**Hand-over note: sack palletizing robot arm**

The customer makes bagging lines for feed and fertiliser and sells them through dealers. Their end users can no longer find people to stack sacks by hand. They want a palletizing robot arm to put at the end of the line, complete with its stand and sack gripper. They expect to sell 150 a year. It is a middle-priced product: it must cost clearly less than a general-purpose robot, but downtime in season costs the dealer the customer.

- Load on the tool face: 120 kg, gripper included. Sacks weigh up to 50 kg and, when filled, are 100 to 180 mm thick, up to 350 mm wide and 700 mm long.
- Rate: 400 sacks an hour, with a quarter turn between conveyor and pallet.
- Sack centres lie 1.3 to 2.0 m from the swing axis. Pallets are 150 mm high and the finished stack is 1.8 m. Total swing is at least 280°.
- The tool stays level within 0.5° wherever it picks and places.
- Pick-up is from a roller table, with 60 mm rollers 110 mm apart.
- Dealers also fit grippers of their own, so the tool face follows ISO 9409-1-125-6-M10.
- The feet stand within 1.3 m square on a concrete floor. The whole robot weighs at most 1,800 kg. Dealers set it up with a fork truck, whose forks are 100 × 40 mm.
- Supply is 400 V three-phase, 8 kW, and air at 6 bar. The control cabinet stands apart.
- The halls are dusty. Drives, bearings and electrics need IP54.
- If power or air fails, neither arm nor sack may drop. If the control fails at full speed, swing and arm must still be stopped.

We machine, grind, cut plate, weld, paint and assemble in house. Foundries, forges, moulders, extruders, gear and drive makers, and electrical and pneumatic wholesalers supply the rest.

The designer's answer:

**What the pallet asks of the arm**

The gripper needs 0.49 m under the tool face. With a 150 mm pallet, a 1.8 m stack and 0.1 m to pass over it, the tool face works between 0.65 and 2.4 m. Sacks always lie flat, so the arm needs only three movements in space and a turn about the vertical: four driven axes. A six-axis arm would carry two more drives for tilts that nobody uses.

The wrist pivot lies 210 mm above the tool face, so I put the shoulder at 1.64 m, near the middle of its travel. The lower arm is 1,020 mm and the forearm 1,080 mm. On the lowest layer the tool then covers 1.16 to 2.29 m from the swing axis. Over the finished stack it reaches 2.32 m.

**Keeping the elbow drive off the elbow**

With the lower arm level, everything beyond the elbow hangs 1.02 m out: (120 + 60 + 80 + 55) kg × 9.81 × 1.02 m = 3,150 N m. The arm's own 125 kg adds 610, and the rear link brings J2 to about 3,900 N m. The chosen reducer is rated at 4,410. A motor and reducer at the elbow would weigh about 100 kg and ask 1,000 N m more, which exceeds that rating.

So both drives sit at the shoulder, facing each other in the turret's two cheeks. J3 turns a 410 mm crank, and a rear link pulls the forearm's tail. J3 needs about 2,100 N m, so the same reducer and 6 kW motor serve twice.

This loop must not fold flat. The controller keeps the elbow between 30° and 158°. The tail stands 4° off the forearm's line, which leaves the link 26° from dead centre at both ends. If J3 stalls there at its peak, the link carries 11,025 N m / (0.41 m × sin 26°) = 61 kN. The crank pin, 70 mm in the crank and 60 mm in its bearings, then sees 69 N/mm² in bending where it leaves the crank, and 67 at the bearings' shoulder. The notch of that shoulder raises it to an estimated 170, so the pin is 42CrMo4 with ground radii.

**Level without a wrist motor**

The load hangs 300 mm in front of the wrist pivot: 120 × 9.81 × 0.3 = 353 N m, and about 500 with the wrist itself. A fifth drive of J4's size, rated at 410 N m, would be overloaded. Two parallelograms hold it, with no control: a link from turret to elbow, a triangle at the elbow, and a rod to the wrist.

The turret's lever is 300 mm long and stands at 30°. That leaves the link 30° from dead centre with the arm fully forward, and as much with it fully back, because J2 ends 30° behind upright. The pallet asks for only 18°. An end at 45° would leave the link 15° and put the tool about 0.9° off level. After the 1° to the rear buffer and the 8° by which it gives, only 6° would remain: a runaway could pull the link through, and the tool could tip over with its sack. With the end at 30°, 21° remain.

**A swing axis with a hole through it**

Ten cables and hoses must follow the swing. Outside the column they would catch on stacks, so J1 has a hollow reducer with a 68 mm cable tube. Its motor stands beside it and drives a 40:128 gear pair. It gives 28 N m × 114 × 0.85 = 2,710 N m, and 6,870 at peak. With the arm stretched, load, links and turret tilt the reducer with an estimated 8 kN m; its bearings take 20.6.

The same 8 kN m nearly tips the stand: 1,447 kg and a 58 kg sack, on a half-width of 0.565 m, hold only 8.3 kN m. A hard stop would overturn it, so twelve M20 anchors hold the feet. They belong to the site, and their pull in such a stop is still to be worked out.

**Gripping a dusty sack**

Suction leaks on woven, dusty sacks, so the gripper carries them from below. Two jaws of eight 16 mm stainless fingers, 110 mm apart, pass between the table's rollers. A press plate holds the sack from above.

The swing arms bow outward and hold the finger bars from outside. From inside they would stand only 324 mm apart from 132 mm above the fingers, 26 mm less than the widest sack, and squeeze a square-edged one. The bars' screws have flat button heads, because they face the sack.

At top swing speed and full reach a 58 kg sack pulls with 58 × 2.27² × 2.59 = 770 N. About 0.22 m under the jaw shaft, and with the sack's weight, that is some 200 N m. A 63 mm cylinder, with 1,870 N on an arm of 142 mm, gives 266. The frame is aluminium, because each kilogram saved there is sack.

J4 turns the gripper with 410 N m rated, through a cycloidal reducer of 51:1.

**Iron, plate and bar at 150 a year**

The arms, links, turret, base and wrist are ductile iron sand castings. A welded arm would need jigging and stress relief every time; a pattern is paid for once. Arms, links and base have 1.5° of draft; turret and wrist are moulded in core packages. The lower arm has 12 mm walls and the forearm 10. The turret's cheeks run out in 30 mm coves, because the swing torque reverses through their roots.

The stand is welded from 100 × 6 tube under a 30 mm plate, whose seat is milled after welding. The pivots' shafts are ground 42CrMo4. The J1 gears are finish-hobbed from tempered bar, with no quench to distort them.

Motors, reducers, bearings, cylinders and valves are bought in standard sizes, which dealers can replace. The reducers' spigots and bolt patterns must be held against the supplier's drawing before ordering.

**Nine pivots in the dust**

A plain bush worn by 0.5 mm on the 300 mm lever tilts the tool by 0.1°, and several pivots add up. So each of the nine runs on a pair of taper roller bearings. A shim, ground to the measured gap less 0.03 mm, sets the preload. Lip seals point outward, so fresh grease pushes old grease and dust out.

**When power, air or control fails**

Each motor has a spring-applied brake. On J2 it holds 52 × 171 = 8,900 N m against 3,900. Check valves keep jaws and press shut, and a pressure switch stops the robot. Polyurethane buffers stand 1° beyond the ranges of J2, J3 and the elbow. J1 ends on a 50 mm pin that bends and is then changed.

**Cables, assembly and service**

The harness hangs in a 1.25 m loop under J1 to take the twist. Six cables then branch to the three large motors; the other four leads run inside both arms and cross elbow and wrist in clipped loops. The encoder battery sits behind its own hatch.

The stand is anchored first. Turret, J1 reducer and base go on as one unit, then crank and lower arm with their drives, forearm, links, wrist and gripper. Harness, covers, grease and zeroing on gauge pins come last. Fork pockets on the turret, 110 × 50 mm inside, take the dealer's forks.

**Check against the brief**

- Payload 120 kg: met on J2 and J3, but J2's reducer has only 13% in hand with the arm held level. Heavy castings would eat into that, so the first ones are to be weighed.
- Sack 50 kg: met by estimate; a 62 kg gripper leaves 58.
- Sack size: thickness met, 80 to 205 mm; length met, with 786 mm over the fingers; width met, also for square-edged sacks. The fingers stand 394 mm apart, and up to 180 mm above them the narrowest place is between the screw heads on the finger bars, with 374 mm.
- 400 an hour: to be tested. I count 2.4 s for two swings, 3.6 s for four other moves and 1 s of gripping: 7 s of the 9 allowed.
- Pallet area: met, 1.16 to 2.29 m at the lowest layer. Swing: met, 330°.
- Level 0.5°: estimated at 0.3° over the pallet, to be tested. With the arm fully back, outside the pallet's area, it is about 0.5°.
- Roller table: met on pitch, with 17 mm beside each finger; the table's frame must leave the fingers 0.5 m of width. Tool face: met, with six M10 on 125 mm round an 80 mm pilot.
- Feet: met, 1.13 m square. Mass: met by estimate, 1,447 kg of 1,800; 24% more would still pass. Forks: they fit; balance with the arm folded is to be tested.
- 400 V and air: met, by 400 V motors and cylinders sized at 6 bar. 8 kW: not shown; the motors add up to 18.4 kW, and all four run at once during the swing. The cycle's power must be worked out, and the drives limited to suit, before it is tested.
- IP54: to be tested. The cable ways in both arms are open, and only sheathed cables and the air hose lie there.
- Power and air failure: met for the arm, whose brakes hold 8,900 N m against 3,900 on J2 and 2,100 on J3. Open for the sack: the check valves' leakage must be asked of the supplier, and tested under load.
- Runaway: to be tested. With J2's rear buffer pressed in, the levelling link still stands 21° from dead centre. Still driving at its peak, J2's motor would add 11,025 N m × 8° = 1,540 J to the arm's 2,200, and the buffer takes 2,500. So the cabinet's stop circuit must cut the torque first, and its delay is to be fixed before release. J4 has only the controller's limits.
- Downtime in season: no life is calculated yet for reducers, pivot bearings and castings at 400 sacks an hour; that must come before the first series.
- Cost: not costed; quotes for 150 a year must be set against the price of a general-purpose robot.

design.py (build123d, millimetres) builds the pieces and their assembly, and ends with product, the parts list, where each made piece names the folder of its shop programs. Its other words: bodies: what moves as one, the first standing still; joins: how the copies of a body hold; joints: a tree, each at 0 in the pose drawn; loops: pins that close a linkage; couples: gears, screws, belts and cables; cables: drawn only; order: each copy with the way it comes from, and how far; show: about six seconds of the product at work; stands: false if it is held, hung or bolted down; mounted: what a wall, door or bench holds; yearly: how many are made in a year; spec: the ratings, loads, sizes and flows of such a product; drives: what moves each axis; tools: tool points with their payload; unit: two parts of one bought reducer or screw; tolerances: datums, sizes and fits that matter, by piece. Part 1 of 5:

FILE: design.py
"""Four-axis bag palletizer, 120 kg, on its pedestal, with a finger gripper for sacks.

The arm moves in the XZ plane. Each link is drawn with x along it and z along its pivots;
z = 0 is the arm's middle plane, and +z is the side of the levelling links."""

import math
from collections import namedtuple

from build123d import *


# ---------------------------------------------------------------- axes and pose
PEDESTAL_HIGH = 880
BASE_TURN = -15
TURRET_LEVEL = 1212  # underside of the turret
SHOULDER = (-230, 1640)
LOWER_ARM, LOWER_ARM_ANGLE = 1020, 115.5
FOREARM, FOREARM_ANGLE = 1080, 220
CRANK, CRANK_ANGLE = 410, 44
REAR_LEVER, REAR_LEVER_ANGLE = 300, 30  # arms of the elbow triangle
FRONT_LEVER, FRONT_LEVER_ANGLE = 450, 146
WRIST_OUT, WRIST_DOWN = 300, 210  # from the wrist pivot to the tool flange
J1_RANGE = (-165, 165)
J2_RANGE = (-30, 90)  # from upright, forward positive; at both ends the levelling link stands 30 degrees off dead centre
J3_RANGE = (-15, 110)  # from level, downward positive
J4_RANGE = (-360, 360)
ELBOW_RANGE = (30, 158)  # between lower arm and forearm: the rear link keeps 26 degrees off both dead centres
SACK_KG = 58  # what the gripper leaves of the load on the flange

# ---------------------------------------------------------------- shop sizes
DRAFT = 1.5
LEAN = math.tan(math.radians(DRAFT))
EDGE = 0.5  # chamfer on turned and cut edges
LEAD = 1  # lead-in of bored seats
PITCH = {4: 0.7, 5: 0.8, 6: 1, 8: 1.25, 10: 1.5, 12: 1.75, 16: 2, 20: 2.5}
CLEAR = {4: 4.5, 6: 6.6, 8: 9, 10: 11, 12: 13.5, 16: 17.5, 20: 22}
HEAD = {4: 7, 6: 10, 8: 13, 10: 16, 12: 18, 16: 24, 20: 30}  # ISO 4762
KEY = {4: 3, 6: 5, 8: 6, 10: 8, 12: 10, 16: 14, 20: 17}
SLIP = 0.04  # play of a spigot in its seat
SLIDE = 0.02  # play of a ground shaft of g6
TIGHT = 0.015  # a bearing seat of m5
GLAND_PITCH = 1.5
TOOLING = 8  # holes by which the long castings are screwed to their fixtures
UP, DOWN = (Align.CENTER, Align.CENTER, Align.MIN), (Align.CENTER, Align.CENTER, Align.MAX)


def polar(length, angle, start=(0, 0)):
    return (start[0] + length * math.cos(math.radians(angle)), start[1] + length * math.sin(math.radians(angle)))


def circle_of(d, count, first=0):
    return [polar(d / 2, first + 360 * k / count) for k in range(count)]


def corners(x, y):
    return [(x, y), (-x, y), (-x, -y), (x, -y)]


def swung(points, angle, about=(0, 0)):
    """Points that are given along and across a line, which leaves a pivot at an angle."""
    return [polar(y, angle + 90, polar(x, angle, about)) for x, y in points]


def facing(origin, normal):
    """The plane of a face, with its z out of the metal."""
    return Plane(origin, x_dir=(0, 1, 0) if abs(normal[0]) > 1e-6 else (1, 0, 0), z_dir=normal) if not (normal[0] and normal[1]) else Plane(origin, x_dir=(0, 0, 1), z_dir=normal)


def top(z, at=(0, 0)):
    return facing((*at, z), (0, 0, 1))


def under(z, at=(0, 0)):
    return facing((*at, z), (0, 0, -1))


ELBOW = polar(LOWER_ARM, LOWER_ARM_ANGLE, SHOULDER)
WRIST = polar(FOREARM, FOREARM_ANGLE, ELBOW)
CRANK_PIN = polar(CRANK, CRANK_ANGLE, SHOULDER)
TAIL_PIN = polar(CRANK, CRANK_ANGLE, ELBOW)
TURRET_PIN = polar(REAR_LEVER, REAR_LEVER_ANGLE, SHOULDER)
REAR_PIN = polar(REAR_LEVER, REAR_LEVER_ANGLE, ELBOW)
FRONT_PIN = polar(FRONT_LEVER, FRONT_LEVER_ANGLE, ELBOW)
HORN_PIN = polar(FRONT_LEVER, FRONT_LEVER_ANGLE, WRIST)
FLANGE_AT = (WRIST[0] - WRIST_OUT, 0, WRIST[1] - WRIST_DOWN)

# Holes in a face. kind: drilled, reamed or threaded (through); tapped, dowel, sunk or pointed (blind); bored (a seat); countersunk.
Holes = namedtuple("Holes", "kind face d depth spots", defaults=[[(0, 0)]])
# A round piece: where it starts on z, then (diameter, z at the end) of each step outside and inside, and the z of each end at which a land enters a lip seal.
Turned = namedtuple("Turned", "start outside inside leads", defaults=[[], []])
# The rim of a machined face on a cast boss, and how far its edge is broken: by 1, since a cast skin strays, or by less beside a rib.
Rim = namedtuple("Rim", "face d edge", defaults=[1])
SEAL_NOSE, SEAL_LEAD = {50: 46.4, 60: 56.1, 70: 65.8, 75: 70.7}, 25  # DIN 3760: the diameter from which a land's lead-in cone rises, and its angle


def sunk_screws(face, depth, spots, d=6):
    """Counterbored holes for cap screws."""
    return [Holes("drilled", face, CLEAR[d], depth, spots), Holes("sunk", face, HEAD[d] + 1, d + 0.5, spots)]


def boss_rim(face, d, parting=0, **edge):
    """The rim of a boss that has its diameter at the parting, and draft from there."""
    return Rim(face, d - 2 * abs(face.origin.Z - parting) * LEAN, **edge)


# ---------------------------------------------------------------- bought units
Taper = namedtuple("Taper", "bore od wide cone cup angle lean apex reach")
TAPER_32008 = Taper(40, 68, 19, 19, 14.5, 13.856, 12.358, -114.304, 126.157)
TAPER_32012 = Taper(60, 95, 23, 23, 17.5, 16, 14.5, -140.6, 156.4)
TAPER_32210 = Taper(50, 90, 24.75, 23, 19, 15.996, 14.12, -126.58, 143.474)
Servo = namedtuple("Servo", "side flange long cap cap_long spigot circle screw shaft reach key end_screw plug")
POWER_PLUG, WRIST_PLUG, SIGNAL_PLUG, SOCKET = (40, 48, 90), (23, 30, 56), (16, 22, 38), 12  # thread, diameter, length; length of a socket's thread
PLUG_TURNS = (0, -50)  # the angled encoder plug is turned past the power plug
ARM_MOTOR = Servo(180, 20, 340, 124, 58, 114.3, 200, 12, 35, 79, (10, 8, 50), 10, POWER_PLUG)
SWING_MOTOR = ARM_MOTOR._replace(long=290, cap_long=30, shaft=42, reach=113, key=(12, 8, 80))  # the long shaft bears 199 N m at the flange; the pinion asks 183
WRIST_MOTOR = Servo(130, 12, 165, 84, 32, 110, 145, 8, 22, 58, (6, 6, 32), 6, WRIST_PLUG)
MOTOR_COLLAR, MOTOR_PILOT = 7, 5  # from a motor's flange to the shoulder of its shaft, and to the floor of its spigot's seat
MOTOR_SEAM = 2
# Cycloidal reducers, z from the carrier's screwed face: carrier (d, top); case and flange (d, from, to); pilot.
# Spigots and bolt patterns follow the type and no data sheet: hold them against the supplier's drawing before ordering
Reducer = namedtuple("Reducer", "ratio carrier case flange pilot case_screw case_spots screw spots")
SWING_REDUCER = Reducer(35.61, (330, 122), (380, 12, 126), (450, 87, 112), 100, 12, circle_of(416, 16, 8.75), 16, circle_of(260, 16))
ARM_REDUCER = Reducer(171, (275, 124), (328, 20, 124), (370, 88, 112), 90, 12, circle_of(348, 18, 10), 16, [polar(100, post + off) for post in (0, 120, 240) for off in (-27, -9, 9, 27)])
WRIST_REDUCER = Reducer(51, (118, 64), (133, 6, 62), (164, 18, 36), 63, 6, circle_of(148, 12), 8, [polar(50, post + off) for post in (45, 165, 285) for off in (-30, 0, 30)])
PILOT_HIGH = 6
HUB_DOWEL, WRIST_DOWEL = [polar(100, 180)], (50, 255)  # the second as radius and angle
HUB_RING, HUB_GROOVE = (244, 3), (4, 2.3)  # O-ring between a carrier and its link: bore and cord; width and depth of its groove
HUB_INNER_RING = (130, HUB_RING[1])  # a second one lies between the screws and the link's open pilot bore
END_SEAL, CLOSE = {6: (10, 6.7, 1), 10: (16, 10.7, 1.5)}, {6: 6.4, 10: 10.5}  # bonded seal under an input gear's screw: outside, inside, thickness; and the ISO 273 fine hole under it

# ---------------------------------------------------------------- buffers, mastering holes and cable clips
# At top speed, with sack and rotor, J2 brings 1,660 J and its weight up to 540 more, and J3 brings 1,360 J: they press their buffers in by 30 and 37.
# A steel strike plate, which counts in the height, spreads the blow of a narrow link over the whole buffer.
Buffer = namedtuple("Buffer", "d high stud")
ARM_BUFFER, CRANK_BUFFER = Buffer(125, 90, 16), Buffer(90, 110, 12)  # squeezed by 40%, which is 32 and 40, they take 2,500 J and 1,620 J
STRIKE_PLATE, BUFFER_STUD = 10, 20
OVERRUN = 1  # degrees from the end of a range to its buffer
MASTER_PIN, MASTER_DEEP, WRIST_MASTER_PIN = 10, 20, 6  # a gauge pin passes from one link into the next with J1 and J4 at 0, and J2 and J3 at their mastering angles
J1_MASTER_AT, J2_MASTER, J3_MASTER, MASTER_RADIUS = (285, 0), 15, 30, 226
CLIP, CHEEK_CLIP, BASE_CLIP = 20, 25, 40  # bores of the P-clips: the smallest squeezes the arm's bundle of 21.1 and the board's of 20.7, the largest the base's of 40.8
CLIP_WALL, CLIP_TAB, CLIP_WIDE = 3, 2, 18
SHORT_POST, LONG_POST, POST_STUD = 25, 80, 10  # hexagon stand-offs under the clips

# ---------------------------------------------------------------- pedestal
PEDESTAL_SIDE, PEDESTAL_PLATE, PEDESTAL_OPENING = 900, 30, 480
PEDESTAL_EDGE = 1.5  # chamfer on both cut edges of the top
TUBE, TUBE_WALL, TUBE_CORNER = 100, 6, 9
LEG_AT = (PEDESTAL_SIDE - TUBE) / 2
FOOT, FOOT_THICK, FOOT_OUT = 240, 20, 45
SKIM, SKIM_SIDE, SKIM_CORNER = 1, 730, 20  # the base's seat is milled flat after welding
LEG_LONG, RAIL_LONG = PEDESTAL_HIGH + SKIM - PEDESTAL_PLATE - FOOT_THICK, PEDESTAL_SIDE - 2 * TUBE
LOW_RAIL = 200
GUSSET, GUSSET_THICK = [(0, 0), (100, 0), (100, 15), (15, 140), (0, 140)], 10
ANCHOR_SPOTS = [(80, 80), (80, 10), (10, 80)]
BASE_BOLTS = corners(320, 270) + corners(270, 320)
FLOOR_COVER_D, FLOOR_COVER_THICK, FLOOR_COVER_SPOTS = 540, 2, circle_of(510, 8)  # shuts the base from below
PEDESTAL_HOLES = [Holes("drilled", top(PEDESTAL_PLATE), TOOLING, PEDESTAL_PLATE, corners(LEG_AT, LEG_AT)),  # these vent the legs
                  Holes("tapped", under(0), 6, 15, FLOOR_COVER_SPOTS),
                  Holes("threaded", top(PEDESTAL_PLATE - SKIM), 20, PEDESTAL_PLATE - SKIM, BASE_BOLTS)]

# ---------------------------------------------------------------- base
BASE_SIDE, BASE_PLATE, BASE_CORNER, BASE_HIGH = 720, 30, 40, 290
BASE_DECK = (183, TURRET_LEVEL - PEDESTAL_HIGH - SWING_REDUCER.flange[2])  # under and top
BELL = [(316, BASE_PLATE - 4), (292, 50), (236, 185), (232, 205), (230, BASE_HIGH)]
BELL_ROOM = [(292, 0), (274, 48), (217, 186)]
NECK_ROOM, DECK_PAD = 210, (150, 170)  # radii
BOX_WIDE, BOX_HIGH, BOX_WALL = 340, 222, 24
BOX_MIDDLE = BOX_HIGH / 2 + 2
BOX_OPENING = (BOX_WIDE - 2 * BOX_WALL, 146)
BOX_SPOTS, COVER_SPOTS = corners(78, 92) + [(156, 0), (-156, 0)], corners(156, 92) + [(0, 92), (0, -92)]  # housing to base, and cover to housing
HATCH, HATCH_THICK, HATCH_OPENING, HATCH_AT = (230, 130), 6, (180, 84), (314, 100)
HATCH_SPOTS = corners(102, 53)
STOP_BLOCK, STOP_RADIUS = (90, 70, 318), 275  # the J1 stop, on the connector box
BOLT_SEAT = BASE_PLATE - 2
BOX_FACE, HATCH_FACE = facing((BASE_SIDE / 2, 0, BOX_MIDDLE), (1, 0, 0)), facing((0, *HATCH_AT), (0, 1, 0))
# J1's grease leaves under the reducer: down through carrier and deck, past an O-ring, and out along a cross hole to a taper plug
DRAIN_ANGLE, DRAIN_RADIUS, DRAIN_LEVEL, DRAIN_SEAT, DRAIN_D, DRAIN_THREAD, DRAIN_RING = 146, 150, 199, 235, 8, 12, (12, 2)
RING_SQUEEZE = 0.75  # a small O-ring's seat is this share of its cord deep
DRAIN_AT, DRAIN_FACE = polar(DRAIN_RADIUS, DRAIN_ANGLE), facing((*polar(DRAIN_SEAT, DRAIN_ANGLE), DRAIN_LEVEL), (*polar(1, DRAIN_ANGLE), 0))
DRAIN_PLUG, DRAIN_PLUG_IN = 10, 3  # its length, and how far it lies under the hole's mouth
DRAIN_HOLES = [Holes("sunk", top(BASE_DECK[1], DRAIN_AT), DRAIN_RING[0] + 2 * DRAIN_RING[1], RING_SQUEEZE * DRAIN_RING[1]), Holes("pointed", top(BASE_DECK[1], DRAIN_AT), DRAIN_D, BASE_DECK[1] - DRAIN_LEVEL),
               Holes("tapped", DRAIN_FACE, DRAIN_THREAD, 18), Holes("pointed", DRAIN_FACE, DRAIN_THREAD - GLAND_PITCH, DRAIN_SEAT - DRAIN_RADIUS + 5)]
TUBE_SPOTS, BASE_CLIP_SPOTS, HANGER_SPOTS = circle_of(118, 4, 45), [(20, 80), (60, 80)], [(-45, -95), (5, -95)]  # under the deck
EARTH_RADIUS, EARTH_ANGLES = 92, [33.75 - 22.5 * k for k in range(4)]  # the common earth point: a screw for each lead, which leaves between two of the reducer's
BASE_HOLES = [
    Holes("bored", top(BASE_DECK[1]), SWING_REDUCER.pilot, BASE_DECK[1] - BASE_DECK[0]),
    Holes("drilled", top(BASE_DECK[1]), CLEAR[16], BASE_DECK[1] - BASE_DECK[0], SWING_REDUCER.spots),
    Holes("sunk", top(BASE_PLATE), 40, BASE_PLATE - BOLT_SEAT, BASE_BOLTS),
    Holes("drilled", top(BOLT_SEAT), CLEAR[20], BOLT_SEAT, BASE_BOLTS),
    Holes("tapped", under(BASE_DECK[0]), 6, 13, [*TUBE_SPOTS, *BASE_CLIP_SPOTS, *HANGER_SPOTS, *(polar(EARTH_RADIUS, angle) for angle in EARTH_ANGLES)]),
    Holes("dowel", top(STOP_BLOCK[2], J1_MASTER_AT), MASTER_PIN, MASTER_DEEP),
    Holes("tapped", BOX_FACE, 6, 14, BOX_SPOTS),
    Holes("tapped", HATCH_FACE, 6, 12, HATCH_SPOTS)]
HOUSING, HOUSING_DEEP, HOUSING_WALL, COVER_THICK, GASKET = (BOX_WIDE, 216), 38, 14, 10, 2
HOUSING_HOLES = [*sunk_screws(top(HOUSING_DEEP), HOUSING_DEEP, BOX_SPOTS), Holes("tapped", top(HOUSING_DEEP), 6, 16, COVER_SPOTS)]
INLET_AT, INLET_CUT, INLET_SCREWS, INLET_PITCH = (-85, 0), (36, 112), corners(16, 65), 24  # heavy-duty connector, size 24B
SIGNAL_AT, AIR_AT, SIGNAL_THREAD = (20, 30), (100, 30), 25
COVER_HOLES = [Holes("drilled", top(COVER_THICK), CLEAR[6], COVER_THICK, COVER_SPOTS), Holes("threaded", top(COVER_THICK, INLET_AT), 4, COVER_THICK, INLET_SCREWS),
               Holes("threaded", top(COVER_THICK), SIGNAL_THREAD, COVER_THICK, [SIGNAL_AT]), Holes("threaded", top(COVER_THICK), 16, COVER_THICK, [AIR_AT])]
BOARD, BOARD_THICK, BOARD_SPOTS, BOARD_SPACER = (90, 110), 1.6, corners(39, 49), 5  # encoder battery board
BOARD_PEG_ROW, BOARD_PLUGS, BOARD_TRUNK, BOARD_CELL = 40, [14.5 * k - 7 for k in range(4)], -29, (-10, 0)  # the latched sockets lie along one edge
BOARD_PEGS = [(BOARD_PEG_ROW, y) for y in (*BOARD_PLUGS, BOARD_TRUNK - 8.35, BOARD_TRUNK + 8.35)]  # of the Micro-Fit 3.0 sockets
CELL_RIVETS = [(BOARD_CELL[0] + side * 23.24, BOARD_CELL[1] - side * 6) for side in (1, -1)]  # of the AA holder
# The board's bracket hangs under the deck and faces the hatch; an arm of it carries the clip of the board's cables. Its origin is behind the board's middle
HANGER_AT, HANGER_WIDE, HANGER_DOWN, HANGER_BACK, HANGER_ARM, HANGER_SHEET = (-20, 185, 92), 100, 58, 102, (150, 70), 4
HANGER_UP, HANGER_CLIP_AT = BASE_DECK[0] - SHORT_POST - HANGER_AT[2], (136, 19)
HANGER_SCREWS = [(x - HANGER_AT[0], HANGER_AT[1] + y) for x, y in HANGER_SPOTS]  # across, and back from the face
HANGER_HOLES = [Holes("threaded", top(HANGER_SHEET), 4, HANGER_SHEET, BOARD_SPOTS), Holes("threaded", top(HANGER_SHEET), 6, HANGER_SHEET, [HANGER_CLIP_AT])]
TUBE_D, TUBE_BORE, TUBE_SHOULDER, TUBE_TOP = 75, 68.1, 3, 264  # the cable tube, from pipe 76.1 x 4
TUBE_RING, TUBE_GROOVE = (72, 2), (62, 64.8)  # O-ring between the tube and the J1 carrier
CABLE_TUBE = Turned(TUBE_SHOULDER, [(TUBE_D + 0.06, TUBE_GROOVE[0]), (TUBE_RING[0], TUBE_GROOVE[1]), (TUBE_D + 0.06, TUBE_TOP)], [(TUBE_BORE, TUBE_TOP)], [TUBE_TOP])
TUBE_FLANGE = Turned(0, [(136, 10), (SWING_REDUCER.pilot - SLIP, 24)], [(68, TUBE_SHOULDER), (TUBE_D, 24)])
TUBE_FLANGE_HOLES = [Holes("drilled", under(0), CLEAR[6], 10, TUBE_SPOTS)]

# ---------------------------------------------------------------- pivots
EAR, EAR_GAP, EYE, EYE_D, EAR_D = 35, 3, 70, 106, 112  # a pin stands in an ear, and an eye turns on it
PIN_D, PIN_HEAD_D, PIN_HEAD, PIN_SPOTS = 50, 78, 10, circle_of(63, 4, 45)
EYE_SEAL, EYE_LIP, CAP_SPIGOT, CAP_THICK = (PIN_D, 62, 7), 10, 8, 12
EYE_MOUTH, SEAL_STOP = 56, 2  # each seal is pressed from inside against a shoulder, its lip outward: spent grease leaves under the lip
SHIM, SHIM_BLANK, PRELOAD = 1.2, 2, 0.03  # each shim is ground to the gap that is measured under its cap, less the preload
EYE_SPOTS = circle_of(83, 4, 45)
SHAFT_D, SHAFT_HEAD_D, SHAFT_SPOTS = 60, 88, circle_of(73, 4, 45)
HUB_SEAL, HUB_SPOTS = (SHAFT_D, 72, 8), circle_of(108, 6)
WASHER = 9  # keeper plates clamp the inner rings, which slide on to their shafts; their screws are tightened to 30 N m
SPACER_PLAY = 0.6  # a spacer lies in its housing's bore, near enough to the axis for the shaft to find it
EYE_SPACER_LONG = EYE - EYE_LIP - CAP_SPIGOT - 2 * TAPER_32008.wide
EYE_SPACER = Turned(0, [(TAPER_32008.od - SPACER_PLAY, EYE_SPACER_LONG)], [(40.4, EYE_SPACER_LONG)])
END_WASHER, WRIST_WASHER = Turned(0, [(46, WASHER)], [(CLEAR[10], WASHER)]), Turned(0, [(56, WASHER)], [(CLEAR[10], WASHER)])
PLAIN_CAP = Turned(-CAP_SPIGOT - PRELOAD, [(68 - SLIP, SHIM), (98, CAP_THICK)], [(58, 8)])
CAP_CROWN = (68, 2)  # the raised middle of a link's cap
EYE_CAP = PLAIN_CAP._replace(outside=[(68 - SLIP, SHIM), (98, CAP_THICK - CAP_CROWN[1]), (CAP_CROWN[0], CAP_THICK)])
TRIANGLE_CAP = PLAIN_CAP._replace(outside=[(68 - SLIP, SHIM), (116, CAP_THICK)])
PIVOT_COVER = Turned(-CAP_SPIGOT, [(68 - SLIP, 0), (116, CAP_THICK)], PLAIN_CAP.inside)
SEAL_CAP = PLAIN_CAP._replace(inside=[(EYE_SEAL[1], CAP_THICK - SEAL_STOP), (EYE_MOUTH, CAP_THICK)])
HUB_CAP = Turned(-CAP_SPIGOT - PRELOAD / 2, [(90 - SLIP, SHIM), (126, CAP_THICK)], [(HUB_SEAL[1], CAP_THICK - SEAL_STOP), (66, CAP_THICK)])


def headed_pin(head, *steps):
    """A head, a seal land with its lead-in, and the seats of the bearings."""
    return Turned(-PIN_HEAD, [(head, 0), *((d - SLIDE, z) for d, z in steps)], leads=[steps[0][1]])


def sleeve(land, bore, start, end):
    """The second support of a shaft; it enters a seal with its inner end."""
    return Turned(start, [(land - SLIDE, end)], [(bore + SLIDE, end)], [start])


def eye_holes(face, long=EYE):
    """The seats of a bearing pair and its seal, and the threads for the cap."""
    return [Holes("bored", face, EYE_MOUTH, long), Holes("bored", face, EYE_SEAL[1], EYE - SEAL_STOP), Holes("bored", face, TAPER_32008.od, EYE - EYE_LIP), Holes("tapped", face, 6, 13, EYE_SPOTS)]


def ear_holes(face, thick=EAR, d=PIN_D, spots=PIN_SPOTS):
    """The seat of a pin, and the threads for its head."""
    return [Holes("bored", face, d, thick), Holes("tapped", face, 6, 15, spots)]


def cover_holes(face, thick, d):
    """The second ear of a fork: the seat of the sleeve, and the recess and threads for the cover."""
    return [Holes("bored", face, d, thick), Holes("bored", face, 68, CAP_SPIGOT + 2), Holes("tapped", face, 6, 13, EYE_SPOTS)]


def pin_holes(pin, spots):
    return sunk_screws(under(-PIN_HEAD), PIN_HEAD, spots) + [Holes("tapped", top(pin.outside[-1][1]), 10, 22), Holes("tapped", under(-PIN_HEAD), 16, 22)]  # M16 for the puller


LINK_PIN = headed_pin(PIN_HEAD_D, (PIN_D, EAR + EAR_GAP + EYE_LIP), (40, EAR + EAR_GAP + EYE - CAP_SPIGOT - 1))
EYE_CAP_HOLES = sunk_screws(top(CAP_THICK), CAP_THICK, EYE_SPOTS) + [Holes("threaded", top(CAP_THICK), 6, 4)]
SEAL_CAP_HOLES = EYE_CAP_HOLES[:2]
HUB_CAP_HOLES = sunk_screws(top(CAP_THICK), CAP_THICK - SHIM, HUB_SPOTS)

# ---------------------------------------------------------------- turret: origin on J1, under the disc
AXLE = (SHOULDER[0], SHOULDER[1] - TURRET_LEVEL)
TURRET_EAR = polar(REAR_LEVER, REAR_LEVER_ANGLE, AXLE)
OUTPUT = 100  # from the middle plane to the output faces of the J2 and J3 reducers
DISC_D, DISC_HIGH, GEAR_ROOM = 464, 88, (345, 70)
CHEEK_IN, CHEEK_FIELD, CHEEK_OUT, CHEEK_ROUND, RING_D = 178, 203, 215, 6, 424
TURRET_HIGH = 632  # flats on both rings and the ear, on which the casting stands upside down
SEAT_IN, SEAT_D, PLATE_D = 125, 388, 380
CHEEK_REAR = [(-20, 40), (-17, 296), (72, 542)]  # three points of each arc
CHEEK_TOP = [(8, 628), (-80, 612), (-170, 628)]
CHEEK_FRONT = [(-438, 410), (-410, 256), (-362, 110)]
CHIN = [CHEEK_FRONT[2], (-325, 60), (-265, 40)]
RIB_BACK = [(-265, 78), (-302, 92), (-326, 124), (-372, 264), (-398, 410)]
CHIN_TOP, CHIN_WALL = 183, 20
WEB_AT, WEB_EDGE = -100, [(105, 60), (SEAT_IN, 330)]  # a web braces each seat: x, and (y, z) of its free edge
COVE, CHEEK_TOE, WEB_TOE = 30, 20, 70  # cheeks, webs and the chin's ribs run out in coves: radius, and x and y of the toes
LEVEL_EAR = (193, 193 + EAR)  # the ears of the levelling link
EYE_DISH = (EAR_D + 40, 20)  # room for the link's eye: diameter, and radius of its corner
EAR_SWELL = (200, 20)  # a cone round the ear keeps the cheek thick over that dish: diameter and height
LINK_NOTCH, LINK_NOTCH_FLOOR = (40, 120), 168  # between these angles the near seat is cut back, for the levelling link when J2 runs into its front buffer
TAIL_LUG, TAIL_LUG_WIDE = [(200, 4), (305, 4), (305, 22), (240, 76), (200, 84)], 70
GEAR_MODULE, GEAR_TEETH, PINION_TEETH, BACKLASH = 2.5, 128, 40, 0.12  # at peak torque the flanks bear 480 N/mm2, and their tempered steel 700
PINION_ANGLE = 65
PINION_AT = polar(GEAR_MODULE * (GEAR_TEETH + PINION_TEETH) / 2, PINION_ANGLE)
GEAR_LEVEL, GEAR_WIDE, TOWER_D, TOWER_TOP, TOWER_FLOOR = 40, 25, 146, 174, 34
TOWER_RING = (130, HUB_RING[1])  # O-ring under the J1 motor's flange, in a groove like the hubs'; the motor has its own shaft seal
GEAR_BEARING, TUBE_SEAL, TUBE_BOSS = (90, 115, 13), (TUBE_D, 95, 10), (140, 100)
GEAR_FLOAT, GEAR_BORE, GEAR_PILOT, GEAR_COLLAR, SLEEVE_FOOT = 1, 79, 94, 96, 45  # the upper bearing is free to rise in its seat
POCKET_X, POCKET_Y, POCKET_BOSS = (-100, 120), 280, (64, 44)
POCKET_SPOTS = [(x + off, 0) for x in POCKET_X for off in (-16, 16)]
POCKET_SCREW_LEVEL = 26
# The J1 stop pin bends under a run-on at full speed, takes its 3.9 kJ in 6 degrees, and is then changed.
STOP_D, STOP_SLEEVE = 50, (66, 38)  # the pin; diameter of its buffer, and how far that reaches below the turret
STOP_BOSS, STOP_SEAT, STOP_BOSS_TOP = (130, 110), (36, 122), 140  # the block ties the chin to the disc; the seat runs from and to
STOP_PIN = Turned(-STOP_SLEEVE[1] - 5, [(58, -STOP_SLEEVE[1]), (STOP_D - SLIP, STOP_SEAT[1])])
STOP_PIN_HOLES = [Holes("tapped", top(STOP_SEAT[1]), 12, 22)]
ENTRY, ENTRY_SPOTS = Turned(0, [(132, 6), (100, 20)], [(81, 9)]), circle_of(118, 4, 45)  # grips the harness over the cable tube
LANES = {("J1", 0): (350, 15), ("J1", 1): (27, 7), ("J2", 0): (272, 17), ("J2", 1): (313, 7), ("J3", 0): (68, 17), ("J3", 1): (109, 7),  # angle and diameter of each power (0) and encoder (1) cable
         ("J4", 0): (138, 10), ("J4", 1): (167, 7), "gripper": (193, 8), "air": (224, 10)}
LANE_SPOTS = {key: polar((56 - d) / 2, angle) for key, (angle, d) in LANES.items()}
PACKED = dict(zip(LANES, [(11.7, 349), (16.9, 29), (11.9, 263), (16.9, 308), (11.9, 74), (16.9, 120), (11.8, 147), (16.9, 175), (3.1, 169), (15.4, 205)]))  # radius and angle in the base's clips
BOARD_LANES = [(5.4, 180), *((6.8, angle) for angle in (-93, 93, -31, 31))]  # the same for the trunk and the encoder cables in the board's clip
ARM_LANES = {("J4", 0): (5.5, 96), ("J4", 1): (7, 180), "gripper": (6.5, 0), "air": (5.5, 264)}  # and for the four leads in the arm's clips
GREASE_SPOTS = [polar(140, a) for a in (-60, -25, 180)]  # fill and vent
# The seats of the buffers. A stop is given by the angle of its face, the buffer's lever, and how far the face passes the axis
FRONT_STOP, REAR_STOP = (184 + OVERRUN, 215, 135), (270, 222, 8)
NOSE_STOP = (FRONT_STOP[0], 228, FRONT_STOP[2] + ARM_BUFFER.high - CRANK_BUFFER.high)  # the crank's buffer stands on the same ledge
LEDGE_AT, NOSE_SEAT_AT = swung([(stop[1], FRONT_STOP[2] + ARM_BUFFER.high) for stop in (FRONT_STOP, NOSE_STOP)], FRONT_STOP[0], AXLE)
(UPSTAND_AT,) = swung([(REAR_STOP[1], REAR_STOP[2] - ARM_BUFFER.high)], REAR_STOP[0], AXLE)
LEDGE, LEDGE_SIDES = [*swung([(-100, 0), (63, 0), (63, 20)], FRONT_STOP[0], LEDGE_AT), (-350, 98), (UPSTAND_AT[0], CHIN_TOP)], (-112, 127)
CHIN_BEAM = [(UPSTAND_AT[0], CHIN_TOP), (-384, CHIN_TOP), (-348, 95), (UPSTAND_AT[0], 68)]
UPSTAND = (30, 254)  # thickness and top
CRANK_EAR_D, CRANK_LEAD = 130, CRANK_ANGLE - FOREARM_ANGLE + 180  # the crank stands this far past J3
CRANK_LOW = polar(CRANK, J3_RANGE[0] + CRANK_LEAD - OVERRUN, AXLE)
POST_TOP = top(CRANK_LOW[1] - CRANK_EAR_D / 2 - CRANK_BUFFER.high, (CRANK_LOW[0], 44))  # this buffer meets the crank's ear and the link's eye together
LEDGE_UP = polar(1, FRONT_STOP[0] - 90)
TURRET_BUFFERS = [(ARM_BUFFER, facing((UPSTAND_AT[0], -60, UPSTAND_AT[1]), (1, 0, 0))), (CRANK_BUFFER, POST_TOP),
                  *((size, facing((x, y, z), (LEDGE_UP[0], 0, LEDGE_UP[1]))) for size, (x, z), y in ((ARM_BUFFER, LEDGE_AT, -47), (CRANK_BUFFER, NOSE_SEAT_AT, 79)))]
ARM_TAIL_ANGLE = REAR_STOP[0] - (90 + J2_RANGE[0] - OVERRUN)
ARM_MASTER_ANGLE = ARM_TAIL_ANGLE + 8
J2_MASTER_AT, J3_MASTER_AT, MASTER_BOSS_D = polar(MASTER_RADIUS, 90 + J2_MASTER + ARM_MASTER_ANGLE, AXLE), polar(MASTER_RADIUS, J3_MASTER + CRANK_LEAD, AXLE), 40
CHEEK_CLIPS = [Plane((-185, side * CHEEK_FIELD, 122), x_dir=(-side, 0, 0), z_dir=(0, side, 0)) for side in (-1, 1)]
DISC_CLIP = top(DISC_HIGH, (-150, 52))
TURRET_TOOLING = [Holes("drilled", facing((0, side * CHEEK_FIELD, 0), (0, side, 0)), TOOLING, CHEEK_FIELD - CHEEK_IN, [(x, -side * z) for x, z in ((-300, 200), (-240, 165), (-50, 105), (-50, 230))])
                  for side in (-1, 1)]
TURRET_TIE_DOWNS = [Holes("drilled", top(POCKET_SCREW_LEVEL + POCKET_BOSS[1] / 2), TOOLING, POCKET_BOSS[1], [(POCKET_X[0], POCKET_Y - 15), *((x, 15 - POCKET_Y) for x in POCKET_X), J1_MASTER_AT]),
                    Holes("drilled", top(62), TOOLING, 24, [(-260, 95), (-260, -95)])]  # the last two also drain the chin
TURRET_HOLES = [
    Holes("bored", under(0), SWING_REDUCER.case[0], 16),
    Holes("bored", under(GEAR_ROOM[1]), TUBE_SEAL[1] - 10, TUBE_BOSS[1] - GEAR_ROOM[1]),
    Holes("bored", under(GEAR_ROOM[1]), TUBE_SEAL[1], TUBE_BOSS[1] - GEAR_ROOM[1] - TUBE_SHOULDER),
    Holes("bored", under(GEAR_ROOM[1]), GEAR_BEARING[1], GEAR_BEARING[2] + GEAR_FLOAT),
    Holes("tapped", under(0), 12, 23, [(x, -y) for x, y in SWING_REDUCER.case_spots]),
    Holes("bored", under(STOP_SEAT[0], (-STOP_RADIUS, 0)), STOP_D, STOP_SEAT[1] - STOP_SEAT[0]),
    Holes("drilled", top(STOP_BOSS_TOP, (-STOP_RADIUS, 0)), CLEAR[12], STOP_BOSS_TOP - STOP_SEAT[1]),
    Holes("tapped", top(TUBE_BOSS[1]), 4, 8, ENTRY_SPOTS),
    Holes("bored", top(TOWER_TOP, PINION_AT), SWING_MOTOR.spigot, 12),
    Holes("threaded", top(TOWER_TOP, PINION_AT), 12, 22, circle_of(SWING_MOTOR.circle, 4, 45)),
    Holes("threaded", top(DISC_HIGH), 8, DISC_HIGH - GEAR_ROOM[1], GREASE_SPOTS),
    Holes("threaded", TURRET_BUFFERS[0][1], ARM_BUFFER.stud, UPSTAND[0]),
    *(Holes("tapped", face, size.stud, BUFFER_STUD + 4) for size, face in TURRET_BUFFERS[1:]),
    *(Holes("tapped", face, 6, 12) for face in (*CHEEK_CLIPS, DISC_CLIP)),
    Holes("reamed", under(TAIL_LUG[0][1], J1_MASTER_AT), MASTER_PIN, 40),
    Holes("reamed", facing((J2_MASTER_AT[0], -CHEEK_FIELD, J2_MASTER_AT[1]), (0, -1, 0)), MASTER_PIN, CHEEK_FIELD - CHEEK_IN),
    Holes("reamed", facing((J3_MASTER_AT[0], CHEEK_FIELD, J3_MASTER_AT[1]), (0, 1, 0)), MASTER_PIN, CHEEK_FIELD - CHEEK_IN),
    *ear_holes(facing((TURRET_EAR[0], -LEVEL_EAR[1], TURRET_EAR[1]), (0, -1, 0))),
    *(hole for side in (-1, 1) for hole in (
        Holes("bored", facing((AXLE[0], side * CHEEK_OUT, AXLE[1]), (0, side, 0)), PLATE_D + 2, CHEEK_OUT - OUTPUT - ARM_REDUCER.flange[1]),
        Holes("bored", facing((AXLE[0], side * (OUTPUT + ARM_REDUCER.flange[1]), AXLE[1]), (0, side, 0)), ARM_REDUCER.case[0], OUTPUT + ARM_REDUCER.flange[1] - SEAT_IN),
        Holes("tapped", facing((AXLE[0], side * (OUTPUT + ARM_REDUCER.flange[1]), AXLE[1]), (0, side, 0)), 12, 24, ARM_REDUCER.case_spots),
        Holes("tapped", facing((0, side * POCKET_Y, POCKET_SCREW_LEVEL), (0, side, 0)), 12, 24, POCKET_SPOTS)))]
TURRET_RIMS = [Rim(under(0), DISC_D), Rim(facing((TURRET_EAR[0], -LEVEL_EAR[1], TURRET_EAR[1]), (0, -1, 0)), EAR_D),
               *(Rim(facing((AXLE[0], side * CHEEK_OUT, AXLE[1]), (0, side, 0)), RING_D) for side in (1, -1))]
CENTRE_GEAR = Turned(0, [(GEAR_MODULE * (GEAR_TEETH + 2), GEAR_WIDE), (GEAR_COLLAR, 30), (GEAR_BEARING[0] + TIGHT, 30 + GEAR_BEARING[2])], [(GEAR_PILOT, 6), (GEAR_BORE, 30 + GEAR_BEARING[2])])
GEAR_SPOTS = circle_of(116, 6)
GEAR_HOLES = [Holes("drilled", top(GEAR_WIDE), 8, GEAR_WIDE, circle_of(230, 6, 30)), *sunk_screws(top(GEAR_WIDE), GEAR_WIDE, GEAR_SPOTS, 8)]  # the first row lets the grease through
PINION_LEVEL, PINION_WIDE = GEAR_LEVEL - 2, GEAR_WIDE + 4
PINION_LONG = TOWER_TOP - MOTOR_COLLAR - PINION_LEVEL
PINION = Turned(0, [(GEAR_MODULE * (PINION_TEETH + 2), PINION_WIDE), (70, PINION_LONG)], [(58, PINION_LONG - SWING_MOTOR.reach + MOTOR_COLLAR - 2), (SWING_MOTOR.shaft, PINION_LONG)])
PINION_KEYWAY = (12, 24.3)  # DIN 6885: width, and depth from the axis
# The long bore is relieved between two lands. The upper is short enough to gauge its keyway, which bears 40 N/mm2 at the motor's peak torque.
PINION_RELIEF = (51, PINION_LONG - 90, PINION_LONG - 50)  # diameter, from and to
PLATE_RIM, PLATE_BOSS_D, PLATE_HIGH, PLATE_RECESS = 34, 274, 60, 16  # the motor plate
INPUT_SEAL, WRIST_SEAL = (60, 80, 8), (35, 52, 7)  # each lies between a shoulder and its motor's spigot
PLATE_GREASE = [(0, 120), (0, -120)]
PLATE_HOLES = [
    Holes("bored", under(0), ARM_REDUCER.case[0], PLATE_RECESS),
    Holes("bored", under(PLATE_RECESS), INPUT_SEAL[1] - 6, PLATE_HIGH - PLATE_RECESS),
    Holes("bored", top(PLATE_HIGH - MOTOR_PILOT), INPUT_SEAL[1], INPUT_SEAL[2] + LEAD),
    Holes("bored", top(PLATE_HIGH), ARM_MOTOR.spigot, MOTOR_PILOT),
    *sunk_screws(top(PLATE_RIM), PLATE_RIM, ARM_REDUCER.case_spots, 12),
    Holes("tapped", top(PLATE_HIGH), 12, 28, circle_of(ARM_MOTOR.circle, 4, 45)),
    Holes("tapped", top(PLATE_HIGH), 8, 12, PLATE_GREASE),
    Holes("drilled", top(PLATE_HIGH), 5, PLATE_HIGH - PLATE_RECESS, PLATE_GREASE)]
PLATE_RIMS = [boss_rim(under(0), PLATE_D), boss_rim(top(PLATE_HIGH), PLATE_BOSS_D, PLATE_RIM)]
POCKET, POCKET_WALL, POCKET_CORNER, POCKET_LONG, POCKET_MIDDLE = (120, 60), 5, 8, 320, (10, 84)  # fork pocket
POCKET_PLATE, POCKET_PLATE_THICK = (290, 108), 15

# ---------------------------------------------------------------- lower arm; rows: x, from y, to y, from z, to z, corner radius
ARM_ROWS = [(40, -120, 138, -30, 92, 16), (243, -44, 152, -30, 92, 16), (395, -42, 148, -30, 98, 16), (560, -43, 140, -110, 114, 16),
            (715, -45, 133, -110, 114, 16), (850, -50, 117, -143, 143, 16), (LOWER_ARM, -64, 72, -143, 143, 16)]
ARM_WALL = 12
ARM_HUB_D, ARM_HUB_FAR, ARM_HUB_ROOM = 296, -36, (256, -16, 64)
ELBOW_EAR_D, ELBOW_FORK = 156, (108, 150)
ARM_CROTCH = [(925, -100), (740, 170)]  # the floor of the fork
ARM_ROOM_END = 818  # the solid corner beyond it joins both prongs, and feeds the lower one, the lug and the buffer's well as they freeze
WINDOW, WINDOW_COVER, WINDOW_SPOTS, WINDOW_THICK = (76, 60), (116, 92), corners(48, 36), 2
WINDOW_POST = (0, 16)  # the lower cover carries a cable clip inside the arm
WINDOW_FACES = [under(-30, (225, 54)), under(-110, (638, 47))]
ARM_INLET, ARM_CORE_HOLE, GROMMET_HOLE = (190, 24, 64), 62, 44  # the cable way in the hub: angle, z, diameter
ARM_LUG, ARM_PAD_AT = (875, -48, 70, 34, 20), (205, -52)  # x, y, length, half height, half thickness; a pad of the same form stands over the hub
ARM_TAIL = swung([(x, REAR_STOP[2] + y) for x, y in ((80, 0), (250, 0), (250, 32), (80, 108))], ARM_TAIL_ANGLE)  # meets the rear buffer
ARM_TAIL_SIDES = (28, 92)  # the rear link passes beside the tail
ARM_THICK_WALL = [(130, 140), (150, 124), (270, 128), (290, 145)]  # where the front buffer bears
CRANK_PLATE, CRANK_ENDS = (-92, -45), (256, 100)  # the crank's sides, and its width at hub and ear
CRANK_MIDDLE = sum(CRANK_PLATE) / 2
FOLD_ANGLE = CRANK_LEAD - ELBOW_RANGE[0] + OVERRUN - math.degrees(math.asin((CRANK_ENDS[0] - CRANK_ENDS[1]) / 2 / CRANK))  # the crank's edge, when the elbow is folded
(FOLD_AT,), FOLD_LEVEL = swung([(310, CRANK_ENDS[0] / 2 + CRANK_BUFFER.high)], FOLD_ANGLE), -82
FOLD_LUG, FOLD_LUG_HIGH = swung([(-48, 0), (60, 0), (60, 26), (16, 26), (16, 112), (-16, 112), (-16, 26), (-48, 26)], FOLD_ANGLE, FOLD_AT), 98  # a wall and its rib
FOLD_PAD = (310, 420, 20)  # the side wall under them: from x, to x, thickness
FOLD_SEAT = Plane(Pos(*FOLD_AT, ARM_ROWS[2][3]) * Rot(0, 0, FOLD_ANGLE) * Rot(90 + DRAFT, 0, 0) * Pos(0, FOLD_LEVEL - ARM_ROWS[2][3]))
STRETCH_SEAT = facing((768, 20, 0), (0, -1, 0))  # this buffer meets the forearm's tail
STRETCH_WELL, STRETCH_FLOOR = 116, 24  # it stands in a well, with room to swell
ARM_CLIP = under(ARM_ROWS[-1][3], (868, 52))
ARM_TOOLING = [Holes("drilled", top(ARM_LUG[4]), TOOLING, 2 * ARM_LUG[4], [(ARM_LUG[0], -68)]),
               *(Holes("drilled", face, TOOLING, ARM_WALL) for y in (-25, 115) for face in (top(ARM_ROWS[1][4], (185, y)), under(ARM_ROWS[1][3], (185, y))))]
ARM_HOLES = [
    Holes("bored", top(OUTPUT), ARM_REDUCER.pilot, OUTPUT - ARM_HUB_ROOM[2]),
    Holes("threaded", top(OUTPUT), 16, OUTPUT - ARM_HUB_ROOM[2], ARM_REDUCER.spots),
    Holes("dowel", top(OUTPUT), 12, 14, HUB_DOWEL),
    Holes("bored", top(ELBOW_FORK[1], (LOWER_ARM, 0)), SHAFT_D, ELBOW_FORK[1] - ELBOW_FORK[0]),
    *ear_holes(under(-ELBOW_FORK[1], (LOWER_ARM, 0)), ELBOW_FORK[1] - ELBOW_FORK[0], SHAFT_D, SHAFT_SPOTS),
    Holes("threaded", STRETCH_SEAT, CRANK_BUFFER.stud, STRETCH_FLOOR),
    Holes("tapped", FOLD_SEAT, CRANK_BUFFER.stud, BUFFER_STUD + 4),
    Holes("dowel", top(ARM_TAIL_SIDES[1], polar(MASTER_RADIUS, ARM_MASTER_ANGLE)), MASTER_PIN, MASTER_DEEP),
    Holes("tapped", ARM_CLIP, 6, 13),
    *(Holes("threaded", face, 6, ARM_WALL, WINDOW_SPOTS) for face in WINDOW_FACES)]
ARM_RIMS = [boss_rim(top(OUTPUT), ARM_HUB_D), *(boss_rim(side(0, (LOWER_ARM, 0)).offset(ELBOW_FORK[1]), ELBOW_EAR_D, edge=EDGE) for side in (top, under))]

# ---------------------------------------------------------------- crank and bowed links
CRANK_HUB_D, CRANK_EAR = 276, (-96, CRANK_PLATE[1])
CRANK_NOSE_ANGLE = NOSE_STOP[0] - (J3_RANGE[1] + CRANK_LEAD + OVERRUN)
CRANK_NOSE = swung([(x, NOSE_STOP[2] - y) for x, y in ((0, 0), (260, 0), (260, 27), (60, 165), (0, 165))], CRANK_NOSE_ANGLE)  # meets the front buffer
CRANK_TOOLING = [Holes("drilled", top(CRANK_PLATE[1]), TOOLING, CRANK_PLATE[1] - CRANK_PLATE[0], [(170, 20), (170, -20), (318, 0), *swung([(150, 95)], CRANK_NOSE_ANGLE)])]
# With the elbow folded, the overhung pin bears 46 kN at both drives' peak torque, which tilts the J3 reducer with 7,600 N m,
# and 61 kN if J3 stalls: 67 N/mm2 at the bearings' shoulder, and 170 in its root.
CRANK_PIN_D, CRANK_PIN_SPOTS, CRANK_PIN_ROOT = 70, circle_of(88, 4, 45), 1.2
CRANK_SEAL, CRANK_MOUTH, CRANK_EYE_SPOTS = (CRANK_PIN_D, 85, 8), 78, circle_of(110, 4, 45)
CRANK_LIP = EYE / 2 - TAPER_32012.wide  # the two cones lie back to back in the middle of the eye
CRANK_WASHER = END_WASHER._replace(outside=[(68, WASHER)])
CRANK_CAP = Turned(-CRANK_LIP - PRELOAD, [(TAPER_32012.od - SLIP, SHIM), (126, CAP_THICK)], [(CRANK_SEAL[1], 5)])
CRANK_CAP_HOLES = sunk_screws(top(CAP_THICK), CAP_THICK, CRANK_EYE_SPOTS) + [Holes("threaded", top(CAP_THICK), 6, CAP_THICK - CRANK_CAP.inside[0][1])]
CRANK_PIN_FACE, CRANK_PIN_SEAT = under(CRANK_EAR[0] + PIN_HEAD, (CRANK, 0)), CRANK_EAR[1] - CRANK_EAR[0] - PIN_HEAD
CRANK_PIN_STEPS = headed_pin(102, (CRANK_PIN_D, CRANK_PIN_SEAT + EAR_GAP + CRANK_LIP), (TAPER_32012.bore, CRANK_PIN_SEAT + EAR_GAP + EYE - CRANK_LIP - 1))
CRANK_HOLES = [
    Holes("bored", under(-OUTPUT), ARM_REDUCER.pilot, OUTPUT + CRANK_PLATE[1]),
    Holes("tapped", under(-OUTPUT), 16, 30, ARM_REDUCER.spots),
    Holes("dowel", under(-OUTPUT), 12, 14, HUB_DOWEL),
    Holes("dowel", under(CRANK_PLATE[0], (MASTER_RADIUS, 0)), MASTER_PIN, MASTER_DEEP),
    Holes("bored", under(CRANK_EAR[0], (CRANK, 0)), CRANK_PIN_STEPS.outside[0][0] + 2, PIN_HEAD),
    *ear_holes(CRANK_PIN_FACE, CRANK_PIN_SEAT, CRANK_PIN_D, CRANK_PIN_SPOTS)]
CRANK_RIMS = [boss_rim(under(-OUTPUT), CRANK_HUB_D, CRANK_MIDDLE), boss_rim(under(CRANK_EAR[0], (CRANK, 0)), CRANK_EAR_D, CRANK_MIDDLE)]
# Bowed links: eye from z, sag, depth in the plane, thickness, depth of the recesses, diameter of the lower eye, and how far the eyes stand off the bow's middle.
Bow = namedtuple("Bow", "eye sag deep thick recess lower_eye off")

REAR_LINK = Bow(CRANK_EAR[1] + EAR_GAP, 97, 76, 58, 16, CRANK_EAR_D, 0)
LEVEL_LINK = Bow(LEVEL_EAR[0] - EAR_GAP - EYE, 120, 56, 40, 6, EYE_D, 10)
BOW_FLANGE, BOW_BAYS = 11, [(0.09, 0.32), (0.33, 0.61), (0.62, 0.91)]  # bays between the cross ribs, as shares of the bow
REAR_LINK_TOOLING, LEVEL_LINK_TOOLING = ([Holes("drilled", top(bow.thick / 2 - bow.recess), TOOLING, bow.thick - 2 * bow.recess, [(x, -round(0.44 * bow.sag)) for x in (125, LOWER_ARM - 125)])]
                                         for bow in (REAR_LINK, LEVEL_LINK))
TAIL_NIPPLE = facing((LOWER_ARM + EYE_D / 2, 0, 0), (1, 0, 0))
REAR_LINK_HOLES = [*(Holes("bored", top(EYE / 2), d, depth) for d, depth in ((CRANK_MOUTH, EYE), (CRANK_SEAL[1], EYE - SEAL_STOP), (TAPER_32012.od, EYE - CRANK_LIP))),
                   Holes("tapped", top(EYE / 2), 6, 13, CRANK_EYE_SPOTS), *eye_holes(top(EYE / 2, (LOWER_ARM, 0))), Holes("tapped", TAIL_NIPPLE, 6, 9), Holes("drilled", TAIL_NIPPLE, 4, 22)]
LEVEL_LINK_HOLES = [hole for x in (0, LOWER_ARM) for hole in eye_holes(under(LEVEL_LINK.off - EYE / 2, (x, 0)))]
REAR_LINK_RIMS, LEVEL_LINK_RIMS = ([boss_rim(side(bow.off, (x, 0)).offset(EYE / 2), d) for side in (top, under) for x, d in ((0, bow.lower_eye), (LOWER_ARM, EYE_D))]
                                   for bow in (REAR_LINK, LEVEL_LINK))

# ---------------------------------------------------------------- forearm: its beam runs above the elbow, on the side of -y
TAIL = polar(CRANK, CRANK_ANGLE - FOREARM_ANGLE)
FOREARM_ROWS = [(-420, -88, 20, -79, 79, 14), (-335, -128, -26, -79, 79, 14), (-253, -165, -62, -64, 64, 14), (-165, -198, -66, -74, 74, 14), (-86, -208, -52, -84, 84, 14),
                (94, -210, -30, -84, 84, 14), (217, -190, -32, -84, 84, 14), (340, -171, -31, -60, 60, 16), (611, -127, -15, -60, 60, 22), (830, -91, 2, -60, 60, 22), (FOREARM, -54, 30, -60, 60, 22)]
FOREARM_WALL = 10
FOREARM_ROOM = (-270, 1010)  # it ends at the wall of the wrist hub
ELBOW_HUB, WRIST_HUB = (150, 90), (136, 65)  # diameter, half width
TAIL_D, TAIL_FORK, TAIL_CROTCH = 132, (47, 85), -305
FOREARM_BOSSES = [((0, 0), *ELBOW_HUB), ((FOREARM, 0), *WRIST_HUB), (TAIL, TAIL_D, TAIL_FORK[1])]
SLOT = ((497, -82), (574, -74), 42)
PANEL = ((352, -99), 92, (960, -28), 46, 63)  # the raised flat on each side: two ends with their widths, and its height
FOREARM_WAYS = [under(FOREARM_ROWS[5][3], (165, -120)), under(-PANEL[4], (850, -42))]  # the cables go in and out on the far side
FOREARM_CLIPS = [under(FOREARM_ROWS[5][3], (45, -115)), under(-PANEL[4], (966, -28))]
TAIL_STRIKER = swung([(STRETCH_SEAT.origin.X - LOWER_ARM + x, STRETCH_SEAT.origin.Y - CRANK_BUFFER.high + y) for x, y in ((-24, 0), (32, 0), (54, -64), (-32, -66))], ELBOW_RANGE[1] + OVERRUN - 180)
STRIKER_HALF = CRANK_BUFFER.d / 2 - 10  # half its width
FOREARM_NIPPLES = [facing((0, ELBOW_HUB[0] / 2, 0), (0, 1, 0)), facing((FOREARM, WRIST_HUB[0] / 2, 0), (0, 1, 0))]
FOREARM_TOOLING = [Holes("drilled", side(0, at).offset(half), TOOLING, FOREARM_WALL + 3) for side in (top, under) for at, half in (((-78, -140), 84), ((935, -31), PANEL[4]))]
FOREARM_HOLES = [
    *(hole for x, (d, half) in ((0, ELBOW_HUB), (FOREARM, WRIST_HUB)) for hole in (
        Holes("bored", top(half, (x, 0)), TAPER_32210.od, 2 * half), Holes("tapped", top(half, (x, 0)), 6, 13, HUB_SPOTS), Holes("tapped", under(-half, (x, 0)), 6, 13, HUB_SPOTS))),
    *cover_holes(top(TAIL_FORK[1], TAIL), TAIL_FORK[1] - TAIL_FORK[0], PIN_D),
    *ear_holes(under(-TAIL_FORK[1], TAIL), TAIL_FORK[1] - TAIL_FORK[0]),
    *(Holes("threaded", face, 6, FOREARM_WALL + 3) for face in FOREARM_CLIPS),
    *(hole for face in FOREARM_NIPPLES for hole in (Holes("tapped", face, 6, 9), Holes("drilled", face, 4, 32)))]
FOREARM_RIMS = [boss_rim(side(0, at).offset(half), d) for side in (top, under) for at, d, half in FOREARM_BOSSES]
TAIL_SHAFT = headed_pin(PIN_HEAD_D, (PIN_D, TAIL_FORK[1] + REAR_LINK.eye + EYE_LIP), (40, 2 * TAIL_FORK[1] - 10))
TAIL_SLEEVE = sleeve(PIN_D, 40, REAR_LINK.eye + EYE - CAP_SPIGOT, TAIL_FORK[1] - 9)
CONE_BACK = CAP_SPIGOT + TAPER_32210.wide  # from a hub's face to the two ends of the inner ring
CONE_FRONT = CONE_BACK - TAPER_32210.cone
SPOOL, SPOOL_END = (TAPER_32210.od - SPACER_PLAY, 62), 6  # the hubs' spacers: diameter of ends and waist
ELBOW_SPACER, WRIST_SPACER = (Turned(-end, [(SPOOL[0], SPOOL_END - end), (SPOOL[1], end - SPOOL_END), (SPOOL[0], end)], [(50.4, end)]) for end in (ELBOW_HUB[1] - CONE_BACK, WRIST_HUB[1] - CONE_BACK))

# ---------------------------------------------------------------- triangle and levelling rod
TRIANGLE_REAR, TRIANGLE_FRONT = polar(REAR_LEVER, REAR_LEVER_ANGLE), polar(FRONT_LEVER, FRONT_LEVER_ANGLE)
TRIANGLE_HUB_D, TRIANGLE_HUB_LONG, TRIANGLE_PLATE = 132, EYE + 2, (LEVEL_EAR[0], 224)  # the plate's back is flush with the rear ear
TRIANGLE_TOP, TRIANGLE_UNDER = [(245, 186), (30, 160), (-178, 202)], [(-178, 102), (-50, -8), (50, -28), (140, 54), (262, 108)]
TRIANGLE_BAYS = [[(-166, 110), (-72, 30), (-42, 68), (-2, 78), (-2, 146), (-90, 160), (-166, 182)], [(12, 78), (50, 62), (76, 22), (152, 78), (152, 150), (80, 145), (12, 145)]]
TRIANGLE_RECESS = 8  # depth of the bays
ROD_EAR, HORN_D = (92, 92 + EAR), 100  # the ears of the levelling rod
TRIANGLE_ARM = [(-178, 102, 202, *TRIANGLE_PLATE), (-308, 184, 262, 95, 124), (-375, 216, 288, 95, 124)]  # cranked in to the rod's ear
TRIANGLE_RIM = (16, 5)  # width and height of the rib round the cranked face
TRIANGLE_TOOLING = [Holes("drilled", top(TRIANGLE_PLATE[1] - TRIANGLE_RECESS), TOOLING, TRIANGLE_PLATE[1] - TRIANGLE_RECESS - TRIANGLE_PLATE[0], [(-145, 145), (130, 120)])]
TRIANGLE_HOLES = [*eye_holes(top(LEVEL_EAR[1]), TRIANGLE_HUB_LONG), *ear_holes(top(LEVEL_EAR[1], TRIANGLE_REAR)), *ear_holes(under(ROD_EAR[0], TRIANGLE_FRONT))]
TRIANGLE_RIMS = [boss_rim(top(LEVEL_EAR[1]), TRIANGLE_HUB_D, TRIANGLE_PLATE[0]), boss_rim(top(LEVEL_EAR[1], TRIANGLE_REAR), EAR_D, TRIANGLE_PLATE[0]),
                 boss_rim(under(ROD_EAR[0], TRIANGLE_FRONT), HORN_D, ROD_EAR[1])]
TRIANGLE_CONE = LEVEL_EAR[1] - EYE + EYE_LIP
ELBOW_CONE = ELBOW_HUB[1] - CONE_FRONT
ELBOW_SHAFT = headed_pin(SHAFT_HEAD_D, (SHAFT_D, ELBOW_FORK[1] - ELBOW_CONE), (50, 2 * ELBOW_FORK[1] - 4), (40, ELBOW_FORK[1] + LEVEL_EAR[1] - CAP_SPIGOT - 1))
ELBOW_SLEEVE = Turned(ELBOW_CONE, [(SHAFT_D - SLIDE, ELBOW_FORK[1] + 4), (PIN_D - SLIDE, TRIANGLE_CONE)], [(50 + SLIDE, ELBOW_FORK[1] - 2), (40 + SLIDE, TRIANGLE_CONE)], [ELBOW_CONE, TRIANGLE_CONE])
ROD_D, ROD_WALL, ROD_SOCKET = 48.3, 5, 44  # pipe; its ends stand on flats in the eyes
ROD_EYE = Turned(0, [(EYE_D - 2, EYE)], [(EYE_MOUTH - 4, EYE)])
ROD_EYE_HOLES = [*eye_holes(top(EYE)), Holes("sunk", facing((EYE_D / 2 - 1, 0, EYE / 2), (1, 0, 0)), ROD_D + 0.2, EYE_D / 2 - 1 - ROD_SOCKET)]

# ---------------------------------------------------------------- wrist housing: origin on J4, level with the wrist pivot
WRIST_D, WRIST_WALL, WRIST_FLOOR, WRIST_FORK, WRIST_EAR_D = 232, 12, (-85, -63), (83, 120), 128
BARREL_D, BARREL_END, MOTOR_SEAT, WRIST_PAD_D, FLANGE_THICK = 200, -200, -60, 170, 24
WRIST_OUTPUT = FLANGE_THICK - WRIST_DOWN  # the reducer's screwed face
WRIST_SEAT = WRIST_OUTPUT + WRIST_REDUCER.flange[2]
HORN = polar(FRONT_LEVER, FRONT_LEVER_ANGLE, (WRIST_OUT, 0))
HOSE_EYE = top(HORN[1] + HORN_D / 2 - 2, (HORN[0], -sum(ROD_EAR) / 2))
WRIST_SWEEP = [(WRIST_OUT, 56), (113, 114), (-34, 270)]  # the hollow top edge of the tall side
WRIST_RIM, WRIST_RIM_SIDE = 24, (96, 119)
WRIST_WINDOW = [(34, 142), (34, 20), (205, 20), (104, 76)]
WRIST_LOW_WALL, WRIST_FLOOR_END = 10, 160
WRIST_SLOPE = [(-90, 205), (70, WRIST_LOW_WALL)]  # y, z: the round front falls to the low side
WRIST_DRAINS = [Holes("drilled", top(WRIST_FLOOR[1]), TOOLING, WRIST_FLOOR[1] - WRIST_FLOOR[0], [(135, 65), (135, -65)])]
WRIST_TOOLING = [Holes("drilled", facing((0, -WRIST_D / 2, 0), (0, -1, 0)), TOOLING, WRIST_WALL, [(21, 35), (21, 130), (200, 38)])]
